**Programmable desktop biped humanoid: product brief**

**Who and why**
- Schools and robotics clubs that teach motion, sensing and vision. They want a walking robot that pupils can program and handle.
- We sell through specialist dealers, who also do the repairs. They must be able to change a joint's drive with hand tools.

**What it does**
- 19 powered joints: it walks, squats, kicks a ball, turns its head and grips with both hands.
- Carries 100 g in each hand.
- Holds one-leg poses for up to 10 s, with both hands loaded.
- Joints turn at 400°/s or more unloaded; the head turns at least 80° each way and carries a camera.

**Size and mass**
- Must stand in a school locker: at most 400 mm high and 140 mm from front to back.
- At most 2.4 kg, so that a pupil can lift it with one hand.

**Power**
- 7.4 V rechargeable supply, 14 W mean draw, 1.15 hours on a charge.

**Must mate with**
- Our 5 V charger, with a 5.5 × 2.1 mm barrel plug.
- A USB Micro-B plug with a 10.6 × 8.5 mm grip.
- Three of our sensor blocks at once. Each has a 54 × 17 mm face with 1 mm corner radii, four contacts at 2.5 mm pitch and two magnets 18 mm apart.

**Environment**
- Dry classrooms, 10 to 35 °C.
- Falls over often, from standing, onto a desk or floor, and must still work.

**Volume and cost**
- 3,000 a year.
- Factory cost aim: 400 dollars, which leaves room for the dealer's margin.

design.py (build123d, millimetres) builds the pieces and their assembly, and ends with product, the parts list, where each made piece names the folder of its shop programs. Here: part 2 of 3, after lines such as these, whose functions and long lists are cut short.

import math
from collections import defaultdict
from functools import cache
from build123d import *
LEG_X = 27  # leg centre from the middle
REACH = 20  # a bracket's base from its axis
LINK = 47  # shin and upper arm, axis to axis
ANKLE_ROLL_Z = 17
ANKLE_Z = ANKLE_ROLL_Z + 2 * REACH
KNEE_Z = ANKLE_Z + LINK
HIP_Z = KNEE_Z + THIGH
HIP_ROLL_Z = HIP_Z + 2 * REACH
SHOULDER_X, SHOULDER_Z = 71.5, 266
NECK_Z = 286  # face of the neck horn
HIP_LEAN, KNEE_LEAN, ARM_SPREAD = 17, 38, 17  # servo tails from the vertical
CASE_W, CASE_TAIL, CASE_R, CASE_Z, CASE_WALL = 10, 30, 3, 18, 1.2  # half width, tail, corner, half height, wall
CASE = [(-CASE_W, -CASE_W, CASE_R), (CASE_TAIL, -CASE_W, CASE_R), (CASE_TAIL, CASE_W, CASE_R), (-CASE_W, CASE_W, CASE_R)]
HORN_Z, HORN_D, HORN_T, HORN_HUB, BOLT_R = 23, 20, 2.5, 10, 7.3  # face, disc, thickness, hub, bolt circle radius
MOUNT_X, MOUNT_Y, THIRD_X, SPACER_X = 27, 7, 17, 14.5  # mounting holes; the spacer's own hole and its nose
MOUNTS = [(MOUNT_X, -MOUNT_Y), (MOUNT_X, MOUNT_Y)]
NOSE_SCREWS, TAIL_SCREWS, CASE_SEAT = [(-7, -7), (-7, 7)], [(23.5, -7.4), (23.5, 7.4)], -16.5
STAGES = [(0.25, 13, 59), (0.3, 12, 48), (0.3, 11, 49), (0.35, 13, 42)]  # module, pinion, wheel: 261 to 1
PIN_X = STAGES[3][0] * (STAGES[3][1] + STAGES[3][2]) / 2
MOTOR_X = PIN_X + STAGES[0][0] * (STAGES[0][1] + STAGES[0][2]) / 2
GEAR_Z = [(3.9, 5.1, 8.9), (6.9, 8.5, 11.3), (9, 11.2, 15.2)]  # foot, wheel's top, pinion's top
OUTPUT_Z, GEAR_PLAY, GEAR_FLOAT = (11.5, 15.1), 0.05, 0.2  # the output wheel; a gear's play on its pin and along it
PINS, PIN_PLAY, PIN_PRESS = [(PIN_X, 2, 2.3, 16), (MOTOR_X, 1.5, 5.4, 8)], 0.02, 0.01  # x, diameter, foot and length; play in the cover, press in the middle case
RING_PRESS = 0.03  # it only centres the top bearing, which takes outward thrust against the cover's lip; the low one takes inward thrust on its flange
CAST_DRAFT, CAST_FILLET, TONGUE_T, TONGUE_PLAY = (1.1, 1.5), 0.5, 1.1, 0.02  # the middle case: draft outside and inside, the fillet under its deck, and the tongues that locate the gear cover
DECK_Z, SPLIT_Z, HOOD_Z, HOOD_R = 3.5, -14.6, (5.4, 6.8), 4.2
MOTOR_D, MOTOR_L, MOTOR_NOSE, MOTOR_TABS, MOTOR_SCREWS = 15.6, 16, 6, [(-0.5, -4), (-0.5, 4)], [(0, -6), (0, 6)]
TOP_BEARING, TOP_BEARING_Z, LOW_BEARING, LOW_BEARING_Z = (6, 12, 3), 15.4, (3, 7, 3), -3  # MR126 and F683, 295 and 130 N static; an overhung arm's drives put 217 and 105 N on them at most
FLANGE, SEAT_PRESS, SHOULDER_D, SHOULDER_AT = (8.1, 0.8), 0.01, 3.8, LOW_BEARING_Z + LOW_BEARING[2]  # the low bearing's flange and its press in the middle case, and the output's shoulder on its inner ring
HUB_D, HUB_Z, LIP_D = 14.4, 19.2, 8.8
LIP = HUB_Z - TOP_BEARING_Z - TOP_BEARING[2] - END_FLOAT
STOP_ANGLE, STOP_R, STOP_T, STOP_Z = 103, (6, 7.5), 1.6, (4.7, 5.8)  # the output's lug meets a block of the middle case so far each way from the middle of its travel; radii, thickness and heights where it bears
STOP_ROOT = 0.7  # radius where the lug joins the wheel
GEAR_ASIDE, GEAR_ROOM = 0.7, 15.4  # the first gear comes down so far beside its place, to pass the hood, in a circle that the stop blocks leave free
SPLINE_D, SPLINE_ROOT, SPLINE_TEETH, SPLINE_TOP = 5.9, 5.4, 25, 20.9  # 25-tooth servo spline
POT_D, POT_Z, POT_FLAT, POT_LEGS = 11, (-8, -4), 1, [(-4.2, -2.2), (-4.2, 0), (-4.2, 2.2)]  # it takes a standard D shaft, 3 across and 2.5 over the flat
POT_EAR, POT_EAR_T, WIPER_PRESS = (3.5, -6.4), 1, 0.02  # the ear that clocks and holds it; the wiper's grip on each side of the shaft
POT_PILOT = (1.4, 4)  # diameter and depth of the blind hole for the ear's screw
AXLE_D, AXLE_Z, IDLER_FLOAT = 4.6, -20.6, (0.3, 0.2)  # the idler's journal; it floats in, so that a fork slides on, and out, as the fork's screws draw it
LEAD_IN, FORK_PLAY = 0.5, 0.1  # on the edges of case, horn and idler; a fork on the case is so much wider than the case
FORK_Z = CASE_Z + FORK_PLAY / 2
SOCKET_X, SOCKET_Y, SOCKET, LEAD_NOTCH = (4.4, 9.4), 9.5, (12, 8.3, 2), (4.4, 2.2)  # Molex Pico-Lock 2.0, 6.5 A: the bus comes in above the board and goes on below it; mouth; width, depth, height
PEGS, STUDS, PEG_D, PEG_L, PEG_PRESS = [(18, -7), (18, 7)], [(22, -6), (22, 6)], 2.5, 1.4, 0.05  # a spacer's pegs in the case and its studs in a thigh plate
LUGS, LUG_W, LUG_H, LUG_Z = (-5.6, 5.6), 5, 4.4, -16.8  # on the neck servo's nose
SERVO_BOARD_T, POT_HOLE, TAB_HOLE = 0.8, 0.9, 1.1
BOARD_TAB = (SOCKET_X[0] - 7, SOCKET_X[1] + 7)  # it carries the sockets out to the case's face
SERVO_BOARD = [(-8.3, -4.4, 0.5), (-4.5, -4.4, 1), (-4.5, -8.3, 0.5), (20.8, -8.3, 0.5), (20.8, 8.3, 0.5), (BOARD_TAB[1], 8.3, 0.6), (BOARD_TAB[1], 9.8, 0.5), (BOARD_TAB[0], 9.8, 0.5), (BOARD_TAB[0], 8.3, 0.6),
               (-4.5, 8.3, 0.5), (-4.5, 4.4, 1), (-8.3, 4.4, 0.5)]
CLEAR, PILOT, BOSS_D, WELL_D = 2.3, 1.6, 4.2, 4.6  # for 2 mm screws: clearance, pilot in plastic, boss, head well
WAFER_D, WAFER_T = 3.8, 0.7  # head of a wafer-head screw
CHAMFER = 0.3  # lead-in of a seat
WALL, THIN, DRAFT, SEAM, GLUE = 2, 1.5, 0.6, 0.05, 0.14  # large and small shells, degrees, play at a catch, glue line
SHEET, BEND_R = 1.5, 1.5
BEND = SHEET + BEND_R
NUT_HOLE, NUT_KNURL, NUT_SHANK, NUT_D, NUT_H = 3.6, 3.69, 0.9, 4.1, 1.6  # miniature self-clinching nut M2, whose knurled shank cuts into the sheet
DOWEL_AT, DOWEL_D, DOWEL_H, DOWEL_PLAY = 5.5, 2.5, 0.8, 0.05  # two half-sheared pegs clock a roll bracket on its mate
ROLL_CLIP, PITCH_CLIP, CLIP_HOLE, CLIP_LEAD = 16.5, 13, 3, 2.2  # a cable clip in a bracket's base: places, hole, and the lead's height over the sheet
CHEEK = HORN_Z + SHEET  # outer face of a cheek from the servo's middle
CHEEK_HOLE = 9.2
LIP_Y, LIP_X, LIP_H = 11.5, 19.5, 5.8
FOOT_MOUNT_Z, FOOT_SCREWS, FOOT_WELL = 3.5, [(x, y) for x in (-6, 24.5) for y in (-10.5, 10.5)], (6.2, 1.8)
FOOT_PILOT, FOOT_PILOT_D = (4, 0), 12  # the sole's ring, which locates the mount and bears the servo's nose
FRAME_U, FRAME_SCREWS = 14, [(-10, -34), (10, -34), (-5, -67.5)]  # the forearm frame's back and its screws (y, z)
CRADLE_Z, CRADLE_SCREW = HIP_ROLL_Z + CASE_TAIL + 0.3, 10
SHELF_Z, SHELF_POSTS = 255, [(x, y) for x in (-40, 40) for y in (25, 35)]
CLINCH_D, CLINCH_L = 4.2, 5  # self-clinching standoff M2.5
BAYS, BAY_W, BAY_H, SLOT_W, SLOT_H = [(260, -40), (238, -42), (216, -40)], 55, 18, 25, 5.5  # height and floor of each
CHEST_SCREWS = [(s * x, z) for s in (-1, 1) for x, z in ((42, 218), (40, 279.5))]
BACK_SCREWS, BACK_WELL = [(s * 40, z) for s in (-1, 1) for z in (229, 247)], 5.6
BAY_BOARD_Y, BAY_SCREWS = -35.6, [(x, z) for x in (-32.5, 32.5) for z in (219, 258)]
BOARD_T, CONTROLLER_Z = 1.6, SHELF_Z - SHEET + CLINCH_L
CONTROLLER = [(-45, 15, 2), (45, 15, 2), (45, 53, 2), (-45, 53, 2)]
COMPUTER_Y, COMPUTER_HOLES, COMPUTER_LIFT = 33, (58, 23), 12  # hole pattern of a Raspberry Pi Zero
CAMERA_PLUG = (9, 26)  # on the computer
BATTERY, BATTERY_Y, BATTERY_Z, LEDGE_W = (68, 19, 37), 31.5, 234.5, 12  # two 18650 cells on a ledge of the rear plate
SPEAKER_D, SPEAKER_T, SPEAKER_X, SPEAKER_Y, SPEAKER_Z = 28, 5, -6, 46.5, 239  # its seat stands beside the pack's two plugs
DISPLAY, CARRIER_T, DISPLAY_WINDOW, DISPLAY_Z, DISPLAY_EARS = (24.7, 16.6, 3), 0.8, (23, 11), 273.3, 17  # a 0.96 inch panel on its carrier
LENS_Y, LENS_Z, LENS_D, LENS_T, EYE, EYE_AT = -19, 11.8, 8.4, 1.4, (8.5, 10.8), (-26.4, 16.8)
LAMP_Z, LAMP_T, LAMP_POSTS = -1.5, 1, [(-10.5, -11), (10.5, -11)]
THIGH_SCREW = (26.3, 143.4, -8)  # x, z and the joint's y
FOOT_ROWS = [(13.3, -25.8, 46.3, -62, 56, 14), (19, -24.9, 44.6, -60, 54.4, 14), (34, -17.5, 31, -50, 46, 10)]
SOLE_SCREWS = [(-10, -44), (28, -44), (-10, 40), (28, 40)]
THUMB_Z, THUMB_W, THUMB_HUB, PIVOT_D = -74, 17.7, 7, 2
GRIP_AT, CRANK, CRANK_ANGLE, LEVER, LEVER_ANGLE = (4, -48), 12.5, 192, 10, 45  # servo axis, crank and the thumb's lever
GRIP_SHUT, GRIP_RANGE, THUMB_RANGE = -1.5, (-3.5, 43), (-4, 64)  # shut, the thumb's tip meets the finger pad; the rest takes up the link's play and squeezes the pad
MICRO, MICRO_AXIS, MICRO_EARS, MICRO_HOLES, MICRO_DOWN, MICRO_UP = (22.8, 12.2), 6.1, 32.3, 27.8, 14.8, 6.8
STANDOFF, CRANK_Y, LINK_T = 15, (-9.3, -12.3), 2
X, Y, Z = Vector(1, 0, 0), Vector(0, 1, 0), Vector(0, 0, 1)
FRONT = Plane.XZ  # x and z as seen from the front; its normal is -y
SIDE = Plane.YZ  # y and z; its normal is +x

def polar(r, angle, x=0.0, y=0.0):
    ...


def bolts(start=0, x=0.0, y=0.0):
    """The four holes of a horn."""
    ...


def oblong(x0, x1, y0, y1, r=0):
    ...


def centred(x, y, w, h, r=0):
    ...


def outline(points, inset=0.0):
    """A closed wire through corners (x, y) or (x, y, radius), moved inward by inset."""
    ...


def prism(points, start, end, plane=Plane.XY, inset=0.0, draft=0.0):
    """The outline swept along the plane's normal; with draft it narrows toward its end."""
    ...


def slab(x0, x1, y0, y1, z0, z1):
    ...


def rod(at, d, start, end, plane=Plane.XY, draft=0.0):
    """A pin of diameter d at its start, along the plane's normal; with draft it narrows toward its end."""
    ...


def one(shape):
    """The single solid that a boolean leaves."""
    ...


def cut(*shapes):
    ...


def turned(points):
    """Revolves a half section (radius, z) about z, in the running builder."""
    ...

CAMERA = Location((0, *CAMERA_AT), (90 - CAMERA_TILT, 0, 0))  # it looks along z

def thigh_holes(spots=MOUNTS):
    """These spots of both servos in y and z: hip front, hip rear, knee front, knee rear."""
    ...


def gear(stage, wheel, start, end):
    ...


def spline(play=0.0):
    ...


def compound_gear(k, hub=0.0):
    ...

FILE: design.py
def make_first_gear():
    return compound_gear(0, hub=1.5)


def make_second_gear():
    return compound_gear(1)


def make_third_gear():
    return compound_gear(2)


def make_output_gear(stock=0.0, bore=3):
    """stock: on the bearing seats, before grinding; bore: the M3 thread or its core."""
    (foot, top), low, seat, end = OUTPUT_Z, LOW_BEARING[0] / 2 + stock, TOP_BEARING[0] / 2 + stock, POT_Z[0] + 1
    bearing_top = TOP_BEARING_Z + TOP_BEARING[2]
    with BuildPart() as shaft:
        turned([(0, end), (low - 0.4, end), (low, end + 0.4), (low, SHOULDER_AT), (SHOULDER_D / 2, SHOULDER_AT), (SHOULDER_D / 2 + 0.05, foot), (3.5, foot),
                (3.5, TOP_BEARING_Z), (seat, TOP_BEARING_Z), (seat, bearing_top), (2, bearing_top), (2, SPLINE_TOP), (0, SPLINE_TOP)])
        add(gear(3, True, foot, top))
        add(prism(spline(), bearing_top, SPLINE_TOP))
        add(prism(oblong(-STOP_R[1], 0, -STOP_T / 2, STOP_T / 2, 0.3), foot, STOP_Z[0], draft=DRAFT))  # stop lug
        root = [(STOP_T, foot + 1, 0), (STOP_T, foot, 0), (STOP_T / 2, foot, STOP_ROOT), (STOP_T / 2 - 0.2, foot - 1, 0)]
        add(prism(root + [(-y, z, r) for y, z, r in root[::-1]], 0, -STOP_R[0] - 0.5, SIDE))  # its root is round, for the quench
        cut(prism([(POT_FLAT - 0.3, end), (3, end), (3, POT_Z[1] + 0.5), (POT_FLAT, POT_Z[1] + 0.5), (POT_FLAT, end + 0.4)], -3, 3, FRONT))  # flat for the potentiometer
        if bore:
            cut(rod((0, 0), bore, SPLINE_TOP, SPLINE_TOP - 6))
    return shaft.part


def case_form(start, end, t=0.0):
    """A cover of the case, open at start and drafted from there; its outer edge leads a fork on."""
    form = prism(CASE, start, end - math.copysign(t, end - start), inset=t, draft=DRAFT)
    return form if t > LEAD_IN else form.chamfer(LEAD_IN - t / 2, None, form.faces().sort_by(Axis.Z)[-1 if end > start else 0].edges())


def middle_form(t=0.0):
    return prism(CASE, SPLIT_Z, DECK_Z - t, inset=t, draft=CAST_DRAFT[t > 0])


def lead_in(at, d, face, way):
    """The chamfer at the mouth of a bore that runs up (1) or down (-1) from face."""
    return rod(at, d + 2 * CHAMFER, face, face + way * 1.1 * CHAMFER, draft=45)


def stop_block(side):
    """The output's lug ends its travel here, before the potentiometer's end or a lead does."""
    face, wall = 180 - STOP_ANGLE, CASE_W - CASE_WALL - 0.2
    x, y = polar(STOP_T / 2, face - 90, *polar(STOP_R[0], face))
    corners = [(x, y), (x + (wall - y) / math.tan(math.radians(face)), wall), (PIN_X - 2, wall), (PIN_X - 2, y - 1.5)]
    block = prism([(u, side * v, 0.3) for u, v in corners], DECK_Z, STOP_Z[1], draft=CAST_DRAFT[0])
    return one(block - rod((PIN_X - GEAR_ASIDE, 0), GEAR_ROOM, DECK_Z, STOP_Z[1], draft=-CAST_DRAFT[0]))


def deck_holes():
    """What is drilled through the middle case, as (place, diameter, top, bottom, reamed): screw holes, the pins' seats and the low bearing's."""
    floor = DECK_Z - CASE_WALL
    plain = [(at, 1.8, DECK_Z, floor, False) for at in NOSE_SCREWS + TAIL_SCREWS + [(MOTOR_X + x, y) for x, y in MOTOR_SCREWS]]
    pins = [((x, 0), d - PIN_PRESS, top, foot, True) for (x, d, foot, _), top in zip(PINS, (GEAR_Z[0][0] - 0.1, HOOD_Z[1]))]
    return [*plain, *pins, ((0, 0), LOW_BEARING[1] - SEAT_PRESS, SHOULDER_AT - FLANGE[1], POT_Z[1], True)]


def make_middle_case(drilled=True):
    """Aluminium: the motor is screwed to its deck and sheds its heat through it."""
    floor, (hood_low, hood_top), ledge = DECK_Z - CASE_WALL, HOOD_Z, SHOULDER_AT - FLANGE[1]
    inside, edge = CAST_DRAFT[1], CASE_WALL + TONGUE_PLAY + TONGUE_T / 2
    with BuildPart() as case:
        add(middle_form())
        hollow = middle_form(CASE_WALL)
        cut(hollow.fillet(CAST_FILLET, hollow.faces().sort_by(Axis.Z)[-1].edges()))
        add(rod((0, 0), POT_D - 0.2, POT_Z[1], floor, draft=-inside))
        add(one(prism(oblong(POT_EAR[0] - 1.7, POT_EAR[0] + 1.7, -CASE_W, -2), POT_Z[1], floor, draft=-inside) & middle_form(CASE_WALL / 2)))
        add(rod((PIN_X, 0), 4, DECK_Z, GEAR_Z[0][0] - 0.1))
        add(one(rod((MOTOR_X, 0), 2 * HOOD_R, DECK_Z, hood_top, draft=1) & prism(oblong(MOTOR_X - 1.3, CASE_TAIL, -6, 6), DECK_Z, hood_top, draft=1)))
        add(rod((MOTOR_X, 0), 3.8, hood_low, hood_top))
        tongues = [centred(x, 0, TONGUE_T, 6) for x in (edge - CASE_W, CASE_TAIL - edge)] + [centred(x, s * (CASE_W - edge), 4, TONGUE_T) for x in (-1.5, MOTOR_X - 3.5) for s in (-1, 1)]
        add([prism(tongue, DECK_Z, DECK_Z + 1, draft=3) for tongue in tongues])
        add([stop_block(s) for s in (-1, 1)])
        cut(rod((MOTOR_X, 0), MOTOR_NOSE + 0.04, floor, hood_low), socket_window(), lead_in((MOTOR_X, 0), MOTOR_NOSE, floor, 1))
        cut(rod((0, 0), FLANGE[0] + 0.2, ledge, DECK_Z, draft=-2), rod((0, 0), LOW_BEARING[1] - 0.6, ledge, POT_Z[1], draft=2), lead_in((0, 0), LOW_BEARING[1] - 0.2, ledge, -1))
        if drilled:
            cut(*[rod(at, d, top, bottom) for at, d, top, bottom, _ in deck_holes()], rod(POT_EAR, POT_PILOT[0], POT_Z[1], POT_Z[1] + POT_PILOT[1]))
    return case.part


def socket_window(grow=0.0):
    """In the middle case, for the socket above the board."""
    wide, _, high = SOCKET
    return prism(centred(SOCKET_X[0], CASE_W, wide + 1.2, 4), SPLIT_Z, SPLIT_Z + high + 0.3 + grow, inset=-grow, draft=2)


def socket_notch(grow=0.0):
    """In the base cover, for the board's tab and the socket below it."""
    (wide, deep, _), (start, end) = SOCKET, BOARD_TAB
    tab = prism(oblong(start - 0.2, end + 0.2, CASE_W - 2, CASE_W + 2), SPLIT_Z, SPLIT_Z - SERVO_BOARD_T - 0.1 - grow, inset=-grow)
    return [tab, prism(oblong(SOCKET_X[1] - wide / 2 - 0.4, SOCKET_X[1] + wide / 2 + 0.4, SOCKET_Y - deep - 0.2, CASE_W + 2, 0.5), SPLIT_Z, -CASE_Z - 1, draft=1)]


def peg_holes(way):
    return [rod(at, PEG_D - PEG_PRESS, way * CASE_Z, way * (CASE_Z - PEG_L - 0.2)) for at in PEGS]


def lead_notch(grow=0.0):
    wide, deep = LEAD_NOTCH
    return prism(centred(-CASE_W, 0, 4, wide), SPLIT_Z, SPLIT_Z - deep - grow, inset=-grow)


def make_gear_cover():
    roof, inside = CASE_Z - CASE_WALL, case_form(DECK_Z, CASE_Z, CASE_WALL / 2)
    shelf = GEAR_Z[1][1] + 0.3
    with BuildPart() as cover:
        add(case_form(DECK_Z, CASE_Z))
        cut(case_form(DECK_Z, CASE_Z, CASE_WALL))
        add([one(rod(at, 3.8, DECK_Z, CASE_Z, draft=-DRAFT) & inside) for at in NOSE_SCREWS])
        add([one(prism(oblong(TAIL_SCREWS[0][0] - 1.7, CASE_TAIL + 1, s * (MOUNT_Y - 1.8), s * 12, 1.5), shelf, CASE_Z, draft=-DRAFT) & inside) for s in (-1, 1)])
        add([rod((0, 0), HUB_D, TOP_BEARING_Z, CASE_Z), rod((0, 0), HUB_D, CASE_Z, HUB_Z, draft=3), rod((PIN_X, 0), 5.4, CASE_Z, HUB_Z, draft=3)])
        add([one(rod(at, PEG_D + 1.8, CASE_Z - PEG_L - 1.1, CASE_Z) & inside) for at in PEGS])
        add([rod((PIN_X, 0), 5.4, GEAR_Z[2][2] + GEAR_FLOAT, roof), rod((MOTOR_X, 0), 3.4, GEAR_Z[1][2] + GEAR_FLOAT, roof, draft=-DRAFT)])
        cut(rod((0, 0), TOP_BEARING[1] - RING_PRESS, 10, HUB_Z - LIP), rod((0, 0), LIP_D, 10, HUB_Z))
        cut(*[rod((x, 0), d + PIN_PLAY, 10, foot + length + GEAR_FLOAT) for x, d, foot, length in PINS])
        cut(lead_in((0, 0), TOP_BEARING[1] - 2 * RING_PRESS, TOP_BEARING_Z, 1), *[lead_in((x, 0), d, GEAR_Z[k][2] + GEAR_FLOAT, 1) for (x, d, *_), k in zip(PINS, (2, 1))])
        cut(*[rod(at, 1.35, shelf, 15.5, draft=DRAFT) for at in NOSE_SCREWS + TAIL_SCREWS], *[rod(at, 1.9, DECK_Z, shelf, draft=DRAFT) for at in NOSE_SCREWS])
        cut(*[rod(at, PILOT + 0.05, CASE_Z, CASE_Z - 7.6, draft=DRAFT) for at in MOUNTS], *peg_holes(1))
    return cover.part


def make_base_cover(journal=True):
    floor, inside = CASE_WALL - CASE_Z, case_form(SPLIT_Z, -CASE_Z, CASE_WALL / 2)
    with BuildPart() as cover:
        add(case_form(SPLIT_Z, -CASE_Z))
        cut(case_form(SPLIT_Z, -CASE_Z, CASE_WALL))
        add([one(rod(at, 4.6, SPLIT_Z, floor) & inside) for at in NOSE_SCREWS])
        add([one(prism(oblong(TAIL_SCREWS[0][0] - 2.4, CASE_TAIL + 1, s * (MOUNT_Y - 2.1), s * 12, 1.5), SPLIT_Z, floor) & inside) for s in (-1, 1)])
        add([rod(at, 3.5, SPLIT_Z, SPLIT_Z + 0.8, draft=5) for at in MOUNTS + NOSE_SCREWS])  # they locate it in the middle case
        add([one(rod(at, PEG_D + 1.8, floor, PEG_L + 1.1 - CASE_Z) & inside) for at in PEGS])
        add([rod((0, 0), AXLE_D, floor, SPLIT_Z - SERVO_BOARD_T), slab(MOTOR_X - 0.5, MOTOR_X + 0.5, -2, 2, floor, SPLIT_Z - SERVO_BOARD_T)])  # the board lies on them
        if journal:
            add(rod((0, 0), AXLE_D, AXLE_Z, -CASE_Z))
            cut(rod((0, 0), PILOT + 0.05, AXLE_Z, SPLIT_Z, draft=DRAFT))
        else:
            cut(rod((0, 0), 2.35, floor, SPLIT_Z))
        cut(*[rod(at, 3.2, -CASE_Z, CASE_SEAT) for at in NOSE_SCREWS + TAIL_SCREWS], *[rod(at, 1.8, -CASE_Z, 0) for at in NOSE_SCREWS + TAIL_SCREWS])
        cut(*[rod(at, PILOT + 0.05, -CASE_Z, -12, draft=DRAFT) for at in MOUNTS], *peg_holes(-1), *socket_notch())
    return cover.part


def make_flat_base_cover():
    """For the shoulder pitch servos, which have no idler."""
    return make_base_cover(journal=False)


def lug_pilots(start=-CASE_Z):
    return [rod((y, LUG_Z), PILOT + 0.05, start, 5.5 - CASE_Z, SIDE) for y in LUGS]


def make_neck_base_cover():
    """Two lugs reach the rear plate, so that the neck servo is held at both ends; its lead leaves between them."""
    with BuildPart() as cover:
        add(make_flat_base_cover())
        add([one(prism(oblong(-CASE_Z, 0.5 - CASE_W + CASE_R / 4, y - LUG_W / 2, y + LUG_W / 2), SPLIT_Z, SPLIT_Z - LUG_H, draft=DRAFT) - rod((NOSE_SCREWS[0][0], math.copysign(NOSE_SCREWS[0][1], y)), 3.6, -20, 0)) for y in LUGS])
        cut(lead_notch(), *lug_pilots())
    return cover.part


def make_horn(holes=2):
    seat, under = TOP_BEARING_Z + TOP_BEARING[2], HORN_Z - HORN_T
    with BuildPart() as horn:
        turned([(2, seat), (3.6, seat), (3.7, HUB_Z + 0.2), (HORN_HUB / 2, HUB_Z + 0.2), (HORN_HUB / 2 + 0.1, under), (HORN_D / 2 - 0.1, under), (HORN_D / 2, HORN_Z - LEAD_IN), (HORN_D / 2 - LEAD_IN, HORN_Z),
                (3.36, HORN_Z), (1.6, HORN_Z - 1.76), (1.6, SPLINE_TOP + 0.1), (2, SPLINE_TOP + 0.1)])
        cut(prism(spline(0.02), seat, SPLINE_TOP + 0.1))
        if holes:
            with Locations(*[(*at, HORN_Z) for at in bolts()]):
                Hole(holes / 2)
    return horn.part

def make_idler(holes=2):
    under, bore, hub, floor = HORN_T - HORN_Z, AXLE_D / 2 + 0.1, -CASE_Z - IDLER_FLOAT[0], AXLE_Z + IDLER_FLOAT[1]
    with BuildPart() as idler:
        turned([(bore + 0.06, hub), (HORN_HUB / 2 - 0.1, hub), (HORN_HUB / 2, under, 0.4), (HORN_D / 2 - 0.1, under), (HORN_D / 2, LEAD_IN - HORN_Z), (HORN_D / 2 - LEAD_IN, -HORN_Z),
                (3.15, -HORN_Z), (3, floor), (bore, floor)])
        if holes:
            with Locations(*[(*at, under) for at in bolts()]):
                Hole(holes / 2)
    return idler.part


SPACER = [(SPACER_X, -CASE_W, 3.5), (CASE_TAIL, -CASE_W, CASE_R), (CASE_TAIL, CASE_W, CASE_R), (SPACER_X, CASE_W, 3.5)]


def spacer_form(t, top=HORN_Z):
    return prism(SPACER, CASE_Z, top - t, inset=t + 0.15, draft=DRAFT)


def peg(at, foot, way):
    """A peg with a lead-in, up (1) or down (-1) from foot."""
    tip = foot + way * PEG_L
    return [rod(at, PEG_D, foot, tip - way * CHAMFER), rod(at, PEG_D, tip - way * CHAMFER, tip, draft=30)]


def pegged_spacer(top, pilots=(), studs=()):
    """Its pegs are pressed into the case, and take the shear off the screws."""
    inside = spacer_form(THIN / 2, top)
    with BuildPart() as spacer:
        add(spacer_form(0, top))
        cut(spacer_form(THIN, top))
        add([one(rod(at, d, CASE_Z, top, draft=-DRAFT) & inside) for spots, d in (((*MOUNTS, *pilots), 4.8), (PEGS, PEG_D + 0.5)) for at in spots])
        add([part for spots, foot, way in ((PEGS, CASE_Z, -1), (studs, top, 1)) for at in spots for part in peg(at, foot, way)])
        cut(*[rod(at, CLEAR, CASE_Z, top, draft=DRAFT) for at in MOUNTS], *[rod(at, PILOT + 0.05, CASE_Z, top, draft=DRAFT) for at in pilots])
    return spacer.part


def make_spacer():
    """It brings the servo's tail level with horn and idler."""
    return pegged_spacer(HORN_Z, pilots=[(THIRD_X, 0)])


def make_thigh_spacer():
    """Lower by a plate, which its studs key to the servo."""
    return pegged_spacer(HORN_Z - SHEET, studs=STUDS)


def bare_board(points, thickness, holes=()):
    with BuildPart() as board:
        with BuildSketch():
            add(Face(outline(points)))
            for x, y, d in holes:
                with Locations((x, y)):
                    Circle(d / 2, mode=Mode.SUBTRACT)
        extrude(amount=thickness)
    return board.part


def make_servo_board():
    return bare_board(SERVO_BOARD, SERVO_BOARD_T, [(*at, POT_HOLE) for at in POT_LEGS] + [(MOTOR_X + x, y, TAB_HOLE) for x, y in MOTOR_TABS])


def terminal(at, d, root):
    """A pointed pin that passes through the servo board."""
    under = SPLIT_Z - SERVO_BOARD_T
    return [rod(at, d, root, under - 0.2), rod(at, d, under - 0.2, under - 0.6, draft=25)]


def make_motor():
    """Origin on the servo's z = 0, on the motor's axis."""
    face = DECK_Z - CASE_WALL
    with BuildPart() as can:
        turned([(0, face - MOTOR_L), (MOTOR_D / 2 - 0.4, face - MOTOR_L), (MOTOR_D / 2, face - MOTOR_L + 0.4), (MOTOR_D / 2, face - 0.6), (MOTOR_D / 2 - 0.6, face), (MOTOR_NOSE / 2, face),
                (MOTOR_NOSE / 2, face + 1), (0.65, face + 1), (0.65, -11), (0, -11)])
        add([part for at in MOTOR_TABS for part in terminal(at, 0.8, face - MOTOR_L)])
        cut(*[rod(at, 1.6, face, face - 2.5) for at in MOTOR_SCREWS])
    return can.part


def make_motor_rotor():
    with BuildPart() as rotor:
        add(rod((0, 0), 1.2, -10.9, DECK_Z))
        add(gear(0, False, DECK_Z, HOOD_Z[0] - 0.2))
    return rotor.part


def make_potentiometer():
    with BuildPart() as pot:
        with BuildSketch(Plane.XY.offset(POT_Z[1])):
            SlotCenterPoint((POT_EAR[0] * 0.75, POT_EAR[1] * 0.75), POT_EAR, 3.4)
            with Locations(POT_EAR):
                Circle(0.85, mode=Mode.SUBTRACT)
        extrude(amount=-POT_EAR_T)
        add(rod((0, 0), POT_D, *POT_Z))
        cut(rod((0, 0), 5.1, POT_Z[0] + 0.6, POT_Z[1]))
        add([part for at in POT_LEGS for part in terminal(at, 0.6, POT_Z[0])])
    return pot.part


def make_wiper():
    with BuildPart() as wiper:
        add(rod((0, 0), 5, POT_Z[0] + 0.65, POT_Z[1] - 0.05))
        cut(one(rod((0, 0), LOW_BEARING[0] - 2 * WIPER_PRESS, *POT_Z) - slab(POT_FLAT - WIPER_PRESS, 3, -3, 3, POT_Z[0] - 1, POT_Z[1] + 1)))
    return wiper.part


def bearing_ring(size, outer, flange=None):
    bore, outside, width = size
    inner, rim = (bore / 2 + (outside - bore) * 0.16 + 0.03, outside / 2) if outer else (bore / 2, bore / 2 + (outside - bore) * 0.16)
    with BuildPart() as ring:
        turned(oblong(inner, rim, 0, width))
        if flange:
            turned(oblong(inner, flange[0] / 2, width - flange[1], width))
    return ring.part


# ---------------------------------------------------------------- Sheet metal
# A pattern is a base outline with holes, and flanges that rise from it. A flange is (turn about z, its outer face
# from the origin, outline, holes), both in (along the bend, height). A hole is (x, y, d), or with DOWEL or SINK.

DOWEL, SINK, SINK_D = "half-sheared peg", "countersunk", 4


def horn_holes(x, y):
    return [(x, y, CHEEK_HOLE), *[(*at, 2.2) for at in bolts(0, x, y)]]


def tray(x, y, span_x, span_y):
    """The base between four flanges, with a relief at each corner."""
    quarter = [(x, min(span_y, y - 1)), (span_x, min(span_y, y - 1), 0.75), (span_x, y)]
    half = quarter + [(-p[0], *p[1:]) for p in quarter[::-1]]
    return half + [(-p[0], -p[1], *p[2:]) for p in half]


def bracket_pattern(roll):
    cheek = [(-CASE_W, BEND), (-CASE_W, REACH + CASE_W, CASE_W), (CASE_W, REACH + CASE_W, CASE_W), (CASE_W, BEND)]
    lip = [(-LIP_X, BEND), (-LIP_X, LIP_H, 2), (-2.8, LIP_H, 0.8), (-1.2, LIP_H - 1.3, 1.2), (1.2, LIP_H - 1.3, 1.2), (2.8, LIP_H, 0.8), (LIP_X, LIP_H, 2), (LIP_X, BEND)]
    if roll:
        holes = [*[(*at, NUT_HOLE) for at in bolts(45)], *[(s * DOWEL_AT, 0, DOWEL_D, DOWEL) for s in (-1, 1)], (ROLL_CLIP, 0, CLIP_HOLE)]
    else:
        holes = [(0, 0, 5), *[(*at, CLEAR) for at in bolts(45)], *[(0, s * DOWEL_AT, DOWEL_D + DOWEL_PLAY) for s in (-1, 1)], (PITCH_CLIP, 0, CLIP_HOLE)]
    return tray(CHEEK - BEND, LIP_Y - BEND, LIP_X, CASE_W), holes, [(90, LIP_Y, lip, []), (270, LIP_Y, lip, []), *[(turn, CHEEK, cheek, horn_holes(0, REACH)) for turn in (0, 180)]]


def link_pattern(pointed):
    """From the horn of one servo to the tail of the next."""
    mounts, third = [(LINK - x, y, CLEAR) for x, y in MOUNTS], LINK - THIRD_X
    end = [(24, -CASE_W, 4), (third + 3, -2.6, 2.8), (third + 3, 2.6, 2.8), (24, CASE_W, 4)] if pointed else [(23.3, -CASE_W, 3), (23.3, CASE_W, 3)]
    return [(-CASE_W, -CASE_W, CASE_W), *end, (-CASE_W, CASE_W, CASE_W)], horn_holes(0, 0) + mounts + [(third, 0, CLEAR)] * pointed, []


def thigh_pattern():  # one on each side of the thigh
    rim = [(-17.4, 140, 4), (-26.3, 120.3, 3), (-18.2, 112.9, 3), (-4.9, 124, 4), (1.7, 131, 4), (3.4, 141.6, 3), (-14, 147, 3)]
    holes = [(y, z - KNEE_Z, d) for spots, d in ((MOUNTS, CLEAR), (STUDS, PEG_D - PEG_PRESS)) for y, z in thigh_holes(spots)]
    return [(y, z - KNEE_Z, r) for y, z, r in rim], holes, []


def foot_pattern():
    side, axis, start, end = FORK_Z + SHEET, ANKLE_ROLL_Z - FOOT_MOUNT_Z, 17, CASE_TAIL + 0.5
    cheek = [(start, BEND), (start, 8, 3), (MOUNT_X - 3.5, axis + CASE_W, 2.5), (end, axis + CASE_W, 2.5), (end, BEND)]
    flanges = [(turn, side, [(s * p[0], *p[1:]) for p in cheek[::s]], [(s * x, axis + y, CLEAR) for x, y in MOUNTS]) for turn, s in ((90, -1), (270, 1))]
    half = [(end, side - BEND), (start, side - BEND), (start, side - BEND - SHEET, 0.75), (FOOT_SCREWS[0][0] - 5, side - BEND - SHEET, 3)]
    return half + [(p[0], -p[1], *p[2:]) for p in half[::-1]], [(*FOOT_PILOT, FOOT_PILOT_D), *[(*at, NUT_HOLE) for at in FOOT_SCREWS]], flanges


def micro_holes():
    middle = GRIP_AT[1] + MICRO_AXIS - MICRO[0] / 2
    return [middle - MICRO_HOLES / 2, middle + MICRO_HOLES / 2]


def forearm_pattern():
    side, top, end, lug = FORK_Z + SHEET, -22.5, -70.5, 4.2
    cheek = [(end, BEND), (end, 7, 1), (THUMB_Z - lug, FRAME_U - lug + 0.5, 3), (THUMB_Z - lug, FRAME_U + lug, 4), (-44, FRAME_U + lug, 6), (-32, FRAME_U + CASE_W, 3), (top, FRAME_U + CASE_W, 3), (top, BEND)]
    holes = [(-x, FRAME_U + y, CLEAR) for x, y in MOUNTS] + [(THUMB_Z, FRAME_U, PIVOT_D + 0.15)]
    posts = [(z, FRAME_U - GRIP_AT[0], CLEAR) for z in micro_holes()]
    flanges = [(turn, side, [(s * p[0], *p[1:]) for p in cheek[::s]], [(s * h[0], *h[1:]) for h in holes + posts * (s < 0)]) for turn, s in ((90, -1), (270, 1))]
    return oblong(end, top, BEND - side, side - BEND), [(z, y, CLEAR) for y, z in FRAME_SCREWS], flanges


def cradle_pattern():
    side, level, high, span = FORK_Z + SHEET, SHOULDER_Z - MOUNT_X - CRADLE_Z, 11, 14.5
    wall = lambda half: [(-half, BEND), (-half, high, 2), (half, high, 2), (half, BEND)]
    cheeks = [(turn, side, wall(11), [(y, level, CLEAR, *[SINK] * (turn == 0)) for _, y in MOUNTS]) for turn in (0, 180)]
    lips = [(turn, CASE_Z, wall(span), [(s * CRADLE_SCREW, level, NUT_HOLE) for s in (-1, 1)]) for turn in (90, 270)]
    return tray(side - BEND, CASE_Z - BEND, span, 11), [(0, 0, 8)], lips + cheeks


SHOULDER_SERVO_X = SHOULDER_X - REACH - HORN_Z
HIP_SCREWS = [(s * LEG_X + y, HIP_ROLL_Z + x) for s in (-1, 1) for x, y in MOUNTS]
NECK_SCREWS = [(y, NECK_Z - HORN_Z + LUG_Z) for y in LUGS]
CRADLE_SCREWS = [(s * SHOULDER_SERVO_X + k * CRADLE_SCREW, SHOULDER_Z - MOUNT_X) for s in (-1, 1) for k in (-1, 1)]


def both_sides(half):
    return half + [(-p[0], *p[1:]) for p in half[::-1]]


def front_plate_pattern():
    seat = NECK_Z - HORN_Z - CASE_Z
    rim = both_sides([(45.5, 214.5, 3), (45.5, 244, 3), (43.5, 283, 3), (36.5, 283, 3), (33, seat, 4), (13, seat, 0.75), (13, seat - BEND - 1, 0.75), (11, seat - BEND - 1, 0.75), (11, seat - BEND)])
    tab = [(-11, BEND), (-11, 13, 3), (11, 13, 3), (11, BEND)]
    return rim, [(*at, CLEAR) for at in HIP_SCREWS + CRADLE_SCREWS + CHEST_SCREWS] + [(0, 228, 14)], [(90, seat, tab, [(y, x - CASE_Z, CLEAR) for x, y in MOUNTS])]


def rear_plate_pattern():
    shelf = [(-44.5, BEND), (-44.5, 22, 3), (44.5, 22, 3), (44.5, BEND)]
    holes = [(*at, CLEAR) for at in HIP_SCREWS + CRADLE_SCREWS + NECK_SCREWS] + [(*at, CLINCH_D) for at in BACK_SCREWS] + [(0, 236, 14)]
    ledge, under = [(-LEDGE_W, BEND), (-LEDGE_W, 20, 3), (LEDGE_W, 20, 3), (LEDGE_W, BEND)], BATTERY_Z - BATTERY[2] / 2 - SHEET
    rim = both_sides([(LEDGE_W, under + BEND), (LEDGE_W, 222, 0.75), (44.5, 222, 3), (44.5, SHELF_Z - BEND)])
    return rim, holes, [(270, -under, ledge, []), (90, SHELF_Z, shelf, [(x, y - CASE_Z, CLINCH_D) for x, y in SHELF_POSTS])]


def wall_of(plane, points, holes):
    """One flat wall of a sheet piece, in the running builder."""
    extrude(Face(plane * outline(points)), SHEET, dir=plane.z_dir)
    for x, y, d, *kind in holes:
        cut(rod((x, y), d, 0, SHEET, plane))
        if kind == [DOWEL]:
            add(rod((x, y), d, -DOWEL_H, SHEET - DOWEL_H, plane))
        if kind == [SINK]:
            cut(rod((x, y), SINK_D, SHEET, SHEET - (SINK_D - d) / 2, plane, 45))


def folded(base, holes, flanges):
    with BuildPart() as part:
        wall_of(Plane.XY, base, holes)
        for turn, face, points, flange_holes in flanges:
            out, along = Vector(*polar(1, turn)), Vector(*polar(1, turn + 90))
            root = Face(Wire.make_polygon([out * (face - BEND) + along * p[0] + Z * z for p, z in ((points[0], 0), (points[-1], 0), (points[-1], SHEET), (points[0], SHEET))]))
            revolve(root, Axis(out * (face - BEND) + Z * BEND, -along), 90)
            wall_of(Plane(out * (face - SHEET), x_dir=along, z_dir=out), points, flange_holes)
    return part.part


def make_pitch_bracket():
    return folded(*bracket_pattern(False))


def make_roll_bracket():
    return folded(*bracket_pattern(True))


def make_shin_plate():
    return folded(*link_pattern(True))


def make_arm_plate():
    return folded(*link_pattern(False))


def make_thigh_plate():
    return folded(*thigh_pattern())


def make_foot_mount():
    return folded(*foot_pattern())


def make_forearm_frame():
    return folded(*forearm_pattern())


def make_cradle():
    return folded(*cradle_pattern())


def make_front_plate():
    return folded(*front_plate_pattern())


def make_rear_plate():
    return folded(*rear_plate_pattern())


# ---------------------------------------------------------------- Gripper linkage

CRANK_PIN = polar(CRANK, CRANK_ANGLE, *GRIP_AT)
LEVER_PIN = polar(LEVER, LEVER_ANGLE, 0, THUMB_Z)
LINK_L = math.dist(CRANK_PIN, LEVER_PIN)
EAR_Y, EAR_T, MICRO_SPLINE = FORK_Z - STANDOFF, 2.5, 4.8
MICRO_TOP = MICRO_UP + 7  # end of the micro servo's spline above its ears' underside


def micro_spline(play=0.0):
    return [polar(MICRO_SPLINE / 2 + play - 0.25 * (k % 2), 360 * k / 42) for k in range(42)]


def make_crank():
    """In the micro servo's frame, pointing to +x."""
    low, top = EAR_Y - CRANK_Y[0], EAR_Y - CRANK_Y[1]
    with BuildPart() as crank:
        with BuildSketch(Plane.XY.offset(low)):
            Circle(4)
            SlotCenterPoint((CRANK / 2, 0), (CRANK, 0), 5)
        extrude(amount=top - low)
        add([rod((0, 0), 8, low, low - 1, draft=2), rod((CRANK, 0), 5, low, low - 1, draft=2)])
        cut(prism(micro_spline(0.02), low - 1, MICRO_TOP + 0.1), rod((0, 0), CLEAR, 0, 20), rod((CRANK, 0), PILOT, 0, 20))
    return crank.part


def make_thumb_link():
    with BuildPart() as link:
        with BuildSketch():
            SlotCenterPoint((LINK_L / 2, 0), (LINK_L, 0), 6)
            with Locations((0, 0), (LINK_L, 0)):
                Circle(1.6, mode=Mode.SUBTRACT)
        extrude(amount=LINK_T)
    return link.part


# ---------------------------------------------------------------- Circuit boards

COMPUTER_POSTS = [(s * COMPUTER_HOLES[0] / 2, COMPUTER_Y + k * COMPUTER_HOLES[1] / 2) for s in (-1, 1) for k in (-1, 1)]
BAY_BOARD = both_sides([(35.5, 211, 2), (35.5, 266, 2), (14, 266, 1), (14, 280.7, 1)])
LAMP_BOARD = both_sides([(9, -31, 2), (14, -24, 3), (14, -7.5, 2)])


def make_controller():
    return bare_board(CONTROLLER, BOARD_T, [(*at, 2.7) for at in SHELF_POSTS + COMPUTER_POSTS])


def make_bay_board():
    return bare_board(BAY_BOARD, BOARD_T, [(*at, 2.2) for at in BAY_SCREWS])


def make_lamp_board():
    return bare_board(LAMP_BOARD, LAMP_T, [(*at, 2.2) for at in LAMP_POSTS])


# ---------------------------------------------------------------- Bought parts

def screw(d, length, head, high, point=0.0):
    """A pan head with a cross recess; with a point it cuts its own thread."""
    tip = [(0.1 * d, -length), (d / 2, point - length)] if point else [(0.38 * d, -length), (d / 2, 0.12 * d - length)]
    with BuildPart() as part:
        turned([(0, -length), *tip, (d / 2, 0), (head / 2, 0), (head / 2, 0.5 * high), (0.32 * head, high), (0, high)])
        cross(d, high)
    return part.part


def cross(d, top):
    cut(*[slab(-a * d, a * d, -b * d, b * d, top - 0.3 * d, top) for a, b in ((0.45, 0.12), (0.12, 0.45))])


def tapping(d, length):
    return screw(d, length, 1.9 * d, 0.83 * d, 0.8 * d)


def wafer(length, point=0.0):
    return screw(2, length, WAFER_D, WAFER_T, point)


def countersunk(d, length, head, point):
    with BuildPart() as part:
        turned([(0, -length), (0.1 * d if point > d else 0.4 * d, -length), (d / 2, point - length), (d / 2, (d - head) / 2), (head / 2, 0), (0, 0)])
        cross(d, 0)
    return part.part


def make_shoulder_screw():
    with BuildPart() as part:
        turned([(0, -4), (0.6, -4), (1, -3.4), (1, 0), (1.5, 0), (1.5, LINK_T + 0.2), (2.5, LINK_T + 0.2), (2.5, LINK_T + 1.2), (0, LINK_T + 1.2)])
        cross(2, LINK_T + 1.2)
    return part.part


def dowel(d, length):
    with BuildPart() as pin:
        Cylinder(d / 2, length, align=(Align.CENTER, Align.CENTER, Align.MIN))
        chamfer(pin.edges().filter_by(GeomType.CIRCLE), d / 10)
    return pin.part


def hexagon_post(across, length, thread):
    with BuildPart() as post:
        with BuildSketch():
            RegularPolygon(across / 2, 6, major_radius=False)
            Circle(thread / 2, mode=Mode.SUBTRACT)
        extrude(amount=length)
    return post.part


def make_clinch_post():
    with BuildPart() as post:
        turned(oblong(1.25, CLINCH_D / 2, 0, CLINCH_L))
    return post.part


def make_clinch_nut():
    """Its body stands on z = 0."""
    with BuildPart() as nut:
        turned([(1, -NUT_SHANK), (NUT_KNURL / 2, -NUT_SHANK), (NUT_KNURL / 2, 0), (NUT_D / 2, 0), (NUT_D / 2, NUT_H), (1, NUT_H)])
    return nut.part


def make_cable_clip():
    """It stands on z = 0; the flat lead runs along y and snaps in from above."""
    low, high = CLIP_LEAD - 0.8, CLIP_LEAD + 0.8
    with BuildPart() as clip:
        add(prism(oblong(-3.2, 3.2, 0, high + 0.9, 0.6), -2, 2, FRONT))
        cut(prism(oblong(-2.3, 2.3, low, high, 0.5), -2, 2, FRONT), slab(-1.1, 1.1, -2, 2, high, high + 1))
        turned([(0, 0), (CLIP_HOLE / 2 + 0.03, 0), (CLIP_HOLE / 2 + 0.03, -SHEET), (CLIP_HOLE / 2 - 0.4, -SHEET - 0.7), (0, -SHEET - 0.7)])
    return clip.part


def make_micro_servo():
    """The ears' underside on z = 0, the output on z, the tail toward -x."""
    middle = MICRO_AXIS - MICRO[0] / 2
    with BuildPart() as case:
        add(prism(centred(middle, 0, *MICRO, 0.6), -MICRO_DOWN, MICRO_UP))
        add(prism(centred(middle, 0, MICRO_EARS, MICRO[1], 1), 0, EAR_T))
        add([rod((0, 0), 11.6, MICRO_UP, MICRO_UP + 4), rod((-6.6, 0), 5.6, MICRO_UP, MICRO_UP + 4)])
        cut(rod((0, 0), MICRO_SPLINE + 0.1, MICRO_UP, MICRO_UP + 4), *[rod((middle + s * MICRO_HOLES / 2, 0), 2.2, 0, EAR_T) for s in (-1, 1)])
    return case.part


def make_micro_output():
    with BuildPart() as output:
        add([rod((0, 0), MICRO_SPLINE, MICRO_UP + 0.05, MICRO_UP + 4.2), prism(micro_spline(), MICRO_UP + 4.2, MICRO_TOP)])
        cut(rod((0, 0), 2, MICRO_TOP, MICRO_TOP - 4))
    return output.part


def make_battery():
    length, cell, high = BATTERY
    with BuildPart() as pack:
        with BuildSketch(SIDE):
            SlotOverall(high, cell, rotation=90)
        extrude(amount=length / 2, both=True)
    return pack.part


def make_battery_pad():
    """As the pack squeezes it, from 4 to 2.5."""
    with BuildPart() as pad:
        Box(24, BATTERY_Y - BATTERY[1] / 2 - CASE_Z - SHEET, 20)
    return pad.part


def make_computer():
    wide, deep = COMPUTER_HOLES
    with BuildPart() as module:
        add(bare_board(centred(0, 0, wide + 7, deep + 7, 3), 1.4, [(x, y - COMPUTER_Y, 2.75) for x, y in COMPUTER_POSTS]))
        add([slab(-11, 3, -7, 7, 1.4, 2.6), slab(-31, -19, -5.5, 5.5, 1.4, 2.8), prism(centred(CAMERA_PLUG[0], CAMERA_PLUG[1] - COMPUTER_Y - 2, 7, 4), 1.4, 4), slab(26.5, 32.5, -4, 4, 1.4, 4)])  # processor, card, camera and serial sockets
    return module.part


def make_camera():
    """In the head's frame; its foot lies on the lamp board."""
    foot = LAMP_Z + LAMP_T
    with BuildPart() as camera:
        with Locations(CAMERA):
            add([slab(-7.5, 7.5, -14, 7.5, -9.6, -7.6), slab(-5.5, 5.5, -5.5, 5.5, -7.6, -3.6), rod((0, 0), LENS_D + 1.6, -3.6, 0)])
            cut(rod((0, 0), LENS_D - 0.8, -LENS_T, 0))
        split(bisect_by=Plane.XY.offset(foot))
        add(prism(oblong(-13.5, 13.5, -14, -7.5, 1.5), foot, foot + 1.5))
        cut(*[rod(at, CLEAR, foot, foot + 2) for at in LAMP_POSTS])
    return camera.part


def make_camera_lens():
    with BuildPart() as lens:
        turned([(0, 0), (LENS_D / 2 - 0.4, 0), (LENS_D / 2 - 0.4, 1.1), (LENS_D / 4, 1.35), (0, LENS_T)])
    return lens.part


def make_display():
    with BuildPart() as display:
        add([prism(centred(0, 0, *DISPLAY[:2]), 0, DISPLAY[2]), prism(centred(0, 0, 2 * DISPLAY_EARS + 5, DISPLAY[1], 1.5), DISPLAY[2], DISPLAY[2] + CARRIER_T)])
        cut(*[rod((s * DISPLAY_EARS, 0), 1.9, 0, 6) for s in (-1, 1)])
    return display.part


def make_speaker():
    r = SPEAKER_D / 2
    with BuildPart() as speaker:
        turned([(0, 0.8), (r - 2, 0.6), (r - 1.5, 0), (r, 0), (r, 2), (r - 5, 3), (r - 6, SPEAKER_T), (0, SPEAKER_T)])
    return speaker.part


def make_bay_contact(floor):
    """Its face lies 0.3 under the floor of its bay."""
    deep = BAY_BOARD_Y - floor - 0.3
    with BuildPart() as contact:
        with BuildSketch():
            RectangleRounded(SLOT_W - 0.3, SLOT_H - 0.3, 1.9)
        extrude(amount=deep)
        cut(*[rod((x, 0), 1.4, deep - 0.2, deep) for x in (-3.75, -1.25, 1.25, 3.75)], *[rod((x, 0), 3.6, deep - 0.1, deep) for x in (-9, 9)])  # pads and magnets
    return contact.part


# ---------------------------------------------------------------- Where each copy stands, and the order of assembly

PLACES, BODIES = defaultdict(list), defaultdict(list, torso=[])
JOINTS, COUPLES, LOOPS, DRIVES, JOINS, TOOLS, CABLES, ORDER, SERVOS, COVERS = [], [], [], [], [], [], [], [], {}, {}


def frame(at, x, z):
    return Plane(at, x_dir=x, z_dir=z).location


def aim(place, way=Z):
    return Plane(place).from_local_coords(way) - place.position


def spot(place, *at):
    return Plane(place).from_local_coords(at)


def listed(v):
    return [round(c, 4) for c in v]


def copy(piece, place, body):
    PLACES[piece].append(place)
    BODIES[body].append(name := f"{piece}-{len(PLACES[piece])}")
    return name


def put(steps, names, way=None, travel=40, path=None):
    names = [names] if isinstance(names, str) else names
    steps.append({"put": names, **({"path": [listed(p) for p in path]} if path else {"from": listed(way), "travel": travel} if way else {})})
    return names[0]


def group(steps, name, inner, way=None, travel=60, path=None):
    steps.append({"group": name, "steps": inner})
    put(steps, "@" + name, way, travel, path)


def screws(steps, piece, spots, way, body, travel=15):
    """Screws whose heads bear at spots and look toward way."""
    names = [copy(piece, Plane(at, z_dir=way).location, body) for at in spots]
    put(steps, names, way, travel)
    return names


def hinge(name, on, moves, at, axis, limits=None):
    JOINTS.append({"name": name, "type": "hinge", "on": on, "moves": moves, "at": listed(at), "axis": listed(axis), **({"range": list(limits)} if limits else {})})


def servo(name, place, case, output, horn, axis, limits, carried, base="Base cover"):
    """One servo and its joint. horn: the angle of the horn's holes from the tail; carried: the case is on the moving link."""
    steps, up, tail = [], aim(place), aim(place, X)
    at = lambda x=0, z=0, turn=0: place * Location((x, 0, z), (0, 0, turn))
    SERVOS[name] = place, case
    (_, p1, w1), (_, p2, w2), (_, p3, w3), (_, p4, w4) = STAGES
    sense, tooth = round(axis.dot(up)) * (-1 if carried else 1), 360 / SPLINE_TEETH
    flat = horn - tooth * round((horn + sense * sum(limits) / 2) / tooth)  # the horn takes the spline's tooth that centres the range on the potentiometer
    third = 180 + (180 - w4 * flat) / p4  # each gear is clocked so that its teeth fall into the gaps of the last
    second = 180 + (180 - w3 * third) / p3
    first = (180 - w2 * (second - 180)) / p2
    rotor = 180 + (180 - w1 * first) / p1

    middle = put(steps, copy("Middle case", place, case))
    low = [copy("Low bearing outer", at(z=LOW_BEARING_Z), case), copy("Low bearing inner", at(z=LOW_BEARING_Z), output)]
    put(steps, low, up, 15)
    motor = [copy("Motor", at(MOTOR_X), case), copy("Motor rotor", at(MOTOR_X, turn=rotor), name + " rotor")]
    put(steps, motor, -up, 25)
    screws(steps, "Motor screw", [spot(at(MOTOR_X), *p, DECK_Z) for p in MOTOR_SCREWS], up, case)
    gears = [put(steps, copy("First gear", at(PIN_X, turn=first), name + " first gear"), path=[tail * -GEAR_ASIDE, up * 15])]
    pins = [copy(pin, at(x, foot), case) for pin, (x, _, foot, _) in zip(("Long gear pin", "Short gear pin"), PINS)]
    put(steps, pins, up, 15)
    gears.append(put(steps, copy("Second gear", at(MOTOR_X, turn=second), name + " second gear"), up, 15))
    gears.append(put(steps, copy("Third gear", at(PIN_X, turn=third), name + " third gear"), up, 15))
    shaft = put(steps, copy("Output gear", at(turn=flat), output), up, 25)
    top = [copy("Top bearing outer", at(z=TOP_BEARING_Z), case), copy("Top bearing inner", at(z=TOP_BEARING_Z), output)]
    put(steps, top, up, 10)
    cover = put(steps, copy("Gear cover", place, case), up, 20)
    pot = [copy("Potentiometer", place, case), copy("Wiper", at(turn=flat), output)]
    put(steps, pot, -up, 20)
    screws(steps, "Pot screw", [spot(place, *POT_EAR, POT_Z[1] - POT_EAR_T)], -up, case, 20)
    board = put(steps, copy("Servo board", at(z=SPLIT_Z - SERVO_BOARD_T), case), -up, 10)
    COVERS[name] = {1: cover, -1: put(steps, copy(base, place, case), -up, 10)}
    screws(steps, "Case screw", [spot(place, *p, CASE_SEAT) for p in NOSE_SCREWS + TAIL_SCREWS], -up, case, 35)
    put(steps, copy("Horn", at(turn=horn), output), up, 10)
    screws(steps, "Horn screw", [spot(place, 0, 0, HORN_Z)], up, output)
    if base == "Base cover":
        put(steps, copy("Idler", at(turn=horn), output), -up, 10)
        screws(steps, "Idler screw", [spot(place, 0, 0, AXLE_Z)], -up, case)
    JOINS.extend([[board, motor[0], "solder"], [board, pot[0], "solder"], [low[0], middle, "press"], [top[0], cover, "press"], [pot[1], shaft, "press"], *[[pin, middle, "press"] for pin in pins]])

    hinge(name, *((output, case) if carried else (case, output)), place.position, axis, limits)
    driver, between = name, shaft
    for part, follower, x, (_, pinion, wheel) in zip(("third gear", "second gear", "first gear", "rotor"), (*gears[::-1], motor[1]), (PIN_X, MOTOR_X, PIN_X, MOTOR_X), STAGES[::-1]):
        hinge(joint := f"{name} {part}", case, joint, spot(place, x, 0, 0), up)
        COUPLES.append({"follows": joint, "drive": driver, "ratio": -sense * wheel / pinion, "between": [follower, between]})
        driver, between, sense = joint, follower, 1
    DRIVES.append({"joint": name, "by": motor, "rated": 0.5, "peak": 1.27, "speed": 461, "brake": False})  # 6.2 mN m at stall x 261 x 0.8; rated at 0.7 A: 2 W, some 70 K in the winding through the aluminium case
    return steps


def horn_screws(steps, name, horn, body, faces=(1, -1)):
    """Through a cheek or plate into the horn (1) and the idler (-1)."""
    place = SERVOS[name][0]
    for s in faces:
        screws(steps, "Machine screw", [spot(place, *p, s * CHEEK) for p in bolts(horn)], aim(place) * s, body)


def spacer(steps, name, way, piece="Spacer"):
    place, body = SERVOS[name]
    pad = put(steps, copy(piece, frame(place.position, aim(place, X), way), body), way, 15)
    JOINS.append([pad, COVERS[name][round(way.dot(aim(place)))], "press"])
    return pad


def nutted(steps, piece, place, spots, body):
    """A sheet piece with its clinch nuts; spots are (place, way) on the inner faces, in its own frame."""
    sheet = put(steps, copy(piece, place, body))
    for at, way in spots:
        JOINS.append([put(steps, copy("Clinch nut", place * Plane(at, z_dir=way).location, body), aim(place, way), 8), sheet, "press"])
    return sheet


def clip(steps, bracket, place, body):
    JOINS.append([put(steps, copy("Cable clip", place, body), aim(place), 10), bracket, "press"])


def mount_spots(name, way, face):
    place = SERVOS[name][0]
    return [spot(place, *p, 0) + way * face for p in MOUNTS]


def snap_cap(steps, piece, at, along, out, body, on):
    JOINS.append([put(steps, copy(piece, frame(at + out * CHEEK, along, out), body), out, 30), on, "snap"])


def inlaid(shell, place, insert, body, way):
    """A shell with an insert glued in from outside."""
    steps = []
    host = put(steps, copy(shell, place, body))
    JOINS.append([put(steps, copy(insert, place, body), way, 15), host, "glue"])
    return steps


def crossed(centre, up, body):
    """Two brackets back to back; the pitch bracket's cheeks point along up."""
    steps = []
    roll = nutted(steps, "Roll bracket", frame(centre, Y, -up), [((*p, SHEET), Z) for p in bolts(45)], body)
    clip(steps, roll, frame(centre + Y * ROLL_CLIP, Y, up), body)
    pitch = put(steps, copy("Pitch bracket", frame(centre, X, up), body), up, 20)
    screws(steps, "Machine screw", [centre + Vector(*p) + up * SHEET for p in bolts(45)], up, body)
    return steps, pitch

def leg(s, side):
    steps, out = [], X * s
    hip, thigh, shin, ankle, foot = (f"{side} {link}" for link in ("hip", "thigh", "shin", "ankle", "foot"))
    hip_roll, hip_pitch, knee, ankle_pitch, ankle_roll = (f"{side} {joint}" for joint in ("hip roll", "hip pitch", "knee", "ankle pitch", "ankle roll"))
    level = lambda z: Vector(s * LEG_X, 0, z)
    home, named = Pos(level(0)), lambda piece: f"{side.capitalize()} {piece}"
    units = {hip_roll: servo(hip_roll, frame(level(HIP_ROLL_Z), Z, Y * -s), "torso", hip, 0, Y * -s, (-10, 80), False),
             hip_pitch: servo(hip_pitch, frame(level(HIP_Z), (0, *polar(1, 270 - HIP_LEAN)), X), thigh, hip, HIP_LEAN, X, (-90, 50), True),
             knee: servo(knee, frame(level(KNEE_Z), (0, *polar(1, 90 + KNEE_LEAN)), -X), thigh, shin, KNEE_LEAN, X, (0, 120), False),
             ankle_pitch: servo(ankle_pitch, frame(level(ANKLE_Z), Z, -X), shin, ankle, 0, X, (-65, 65), False),
             ankle_roll: servo(ankle_roll, frame(level(ANKLE_ROLL_Z), out, Y * -s), foot, ankle, 0, Y * -s, (-30, 17), True)}  # beyond 17 the bracket's lip comes down on the servo's tail
    unit = lambda name, way=None: group(steps, name + " servo", units[name], way, 45)

    holes = [level(z) + Y * y for y, z in thigh_holes()]
    thigh_plate = lambda way: copy("Thigh plate", frame(level(KNEE_Z) + X * (HORN_Z - SHEET if way.X > 0 else -HORN_Z), Y, X), thigh)
    outer, pads = put(steps, thigh_plate(out)), []
    for name, spots in ((hip_pitch, holes[:2]), (knee, holes[2:])):
        pads.append([spacer(units[name], name, way, "Thigh spacer") for way in (out, -out)])
        unit(name, -out)
        screws(steps, "Long screw", [p + out * HORN_Z for p in spots], out, thigh)
    inner = put(steps, thigh_plate(-out), -out, 15)
    JOINS.extend([pad, plate, "press"] for pair in pads for pad, plate in zip(pair, (outer, inner)))
    group(steps, f"{side} thigh front", inlaid(named("thigh front"), home, named("thigh strip"), thigh, -Y), -Y, 40)
    put(steps, copy(named("thigh back"), home, thigh), Y, 40)
    screws(steps, "Long screw", [holes[k] - out * (CHEEK + 0.15) for k in (0, 2, 3)], -out, thigh)
    screws(steps, "Cover screw", [level(THIGH_SCREW[1]) + out * THIGH_SCREW[0] + Y * (THIGH_SCREW[2] + 2)], Y, thigh, 25)

    unit(ankle_pitch, -Z)
    for way in (out, -out):
        spacer(steps, ankle_pitch, way)
        plate = put(steps, copy("Shin plate", frame(level(KNEE_Z) + way * HORN_Z, -Z, way), shin), way, 15)
        screws(steps, "Long screw", mount_spots(ankle_pitch, way, CHEEK), way, shin)
        screws(steps, "Cover screw", [level(ANKLE_Z + THIRD_X) + way * CHEEK], way, shin)
        horn_screws(steps, knee, KNEE_LEAN, shin, [-round(way.X)])
        if way == out:
            snap_cap(steps, "Shin cap", level(KNEE_Z), -Z, out, shin, plate)
    for name, body, z, up, horn in ((hip_pitch, hip, HIP_Z, Z, HIP_LEAN), (ankle_pitch, ankle, ANKLE_Z, -Z, 0)):
        pair, bracket = crossed(level(z) + up * REACH, -up, body)
        group(steps, body + " brackets", pair, up, 40)
        horn_screws(steps, name, horn, body)
        snap_cap(steps, "Joint cap", level(z), up, out, body, bracket)

    unit(ankle_roll, -Z)
    horn_screws(steps, ankle_roll, 0, ankle)
    nutted(mount := [], "Foot mount", frame(level(FOOT_MOUNT_Z), out, Z), [((*p, SHEET), Z) for p in FOOT_SCREWS], foot)
    group(steps, f"{side} foot mount", mount, -Z, 30)
    for way in (Y, -Y):
        screws(steps, "Cover screw", mount_spots(ankle_roll, way, FORK_Z + SHEET), way, foot)
    shoe = inlaid(named("sole"), home, named("toe bumper"), foot, -Y)
    put(shoe, copy(named("foot shell"), home, foot), Z, 20)
    screws(shoe, "Post screw", [level(FOOT_ROWS[0][0] - WALL) + out * x + Y * y for x, y in SOLE_SCREWS], -Z, foot, 25)
    group(steps, f"{side} shoe", shoe, -Z, 40)
    screws(steps, "Sole screw", [level(FOOT_WELL[1]) + out * x + Y * y for x, y in FOOT_SCREWS], -Z, foot)
    unit(hip_roll, Z)
    horn_screws(steps, hip_roll, 0, hip)
    return steps


def forearm(side, home, fore):
    """Frame and gripper, in the frame of the elbow."""
    steps, out, back = [], aim(home, X), aim(home, Y)
    crank, thumb, link, grip = (f"{side} {part}" for part in ("crank", "thumb", "thumb link", "gripper"))
    at = lambda xz, y: spot(home, xz[0], y, xz[1])
    put(steps, copy("Forearm frame", frame(spot(home, FRAME_U, 0, 0), aim(home), -out), fore))

    micro, seat = [], frame(at(GRIP_AT, EAR_Y), aim(home), -back)
    turn = seat * Rot(0, 0, CRANK_ANGLE - 90)
    motor = [copy("Micro servo", seat, fore), copy("Micro servo output", turn, crank)]
    put(micro, motor)
    put(micro, copy("Crank", turn, crank), -back, 10)
    screws(micro, "Machine screw", [at(GRIP_AT, CRANK_Y[1])], -back, crank)
    ears = [(GRIP_AT[0], z) for z in micro_holes()]
    put(micro, [copy("Servo post", frame(at(p, EAR_Y), out, back), fore) for p in ears], back, 20)
    screws(micro, "Ear screw", [at(p, EAR_Y - EAR_T) for p in ears], -back, fore)
    group(steps, f"{side} micro servo", micro, -out, 30)
    screws(steps, "Machine screw", [at(p, FORK_Z + SHEET) for p in ears], back, fore)

    pivot, inner = home * Pos(0, 0, THUMB_Z), []
    digit = put(inner, copy("Thumb", pivot, thumb))
    JOINS.append([put(inner, copy("Thumb pad", pivot, thumb), out, 10), digit, "glue"])
    start, end = at(CRANK_PIN, CRANK_Y[1]), at(LEVER_PIN, CRANK_Y[1])
    put(inner, copy("Thumb link", frame(start - back * 0.1, end - start, -back), link), -back, 10)
    screws(inner, "Shoulder screw", [end], -back, thumb)
    group(steps, f"{side} thumb set", inner, -out, 30)
    screws(steps, "Shoulder screw", [start], -back, crank)
    JOINS.append([put(steps, copy("Pivot pin", frame(spot(pivot, 0, -20, 0), out, back), thumb), -back, 45), digit, "glue"])

    hinge(grip, fore, crank, at(GRIP_AT, 0), -back, GRIP_RANGE)
    hinge(thumb, fore, thumb, pivot.position, back, THUMB_RANGE)
    hinge(link, crank, link, start, back)
    LOOPS.append({"between": [link, thumb], "at": listed(end), "axis": listed(back)})
    DRIVES.append({"joint": grip, "by": motor, "rated": 0.1, "peak": 0.2, "speed": 500, "brake": False})
    TOOLS.append({"on": digit, "at": listed(spot(pivot, 11, 0, -22)), "payload_kg": 0.1})
    return steps
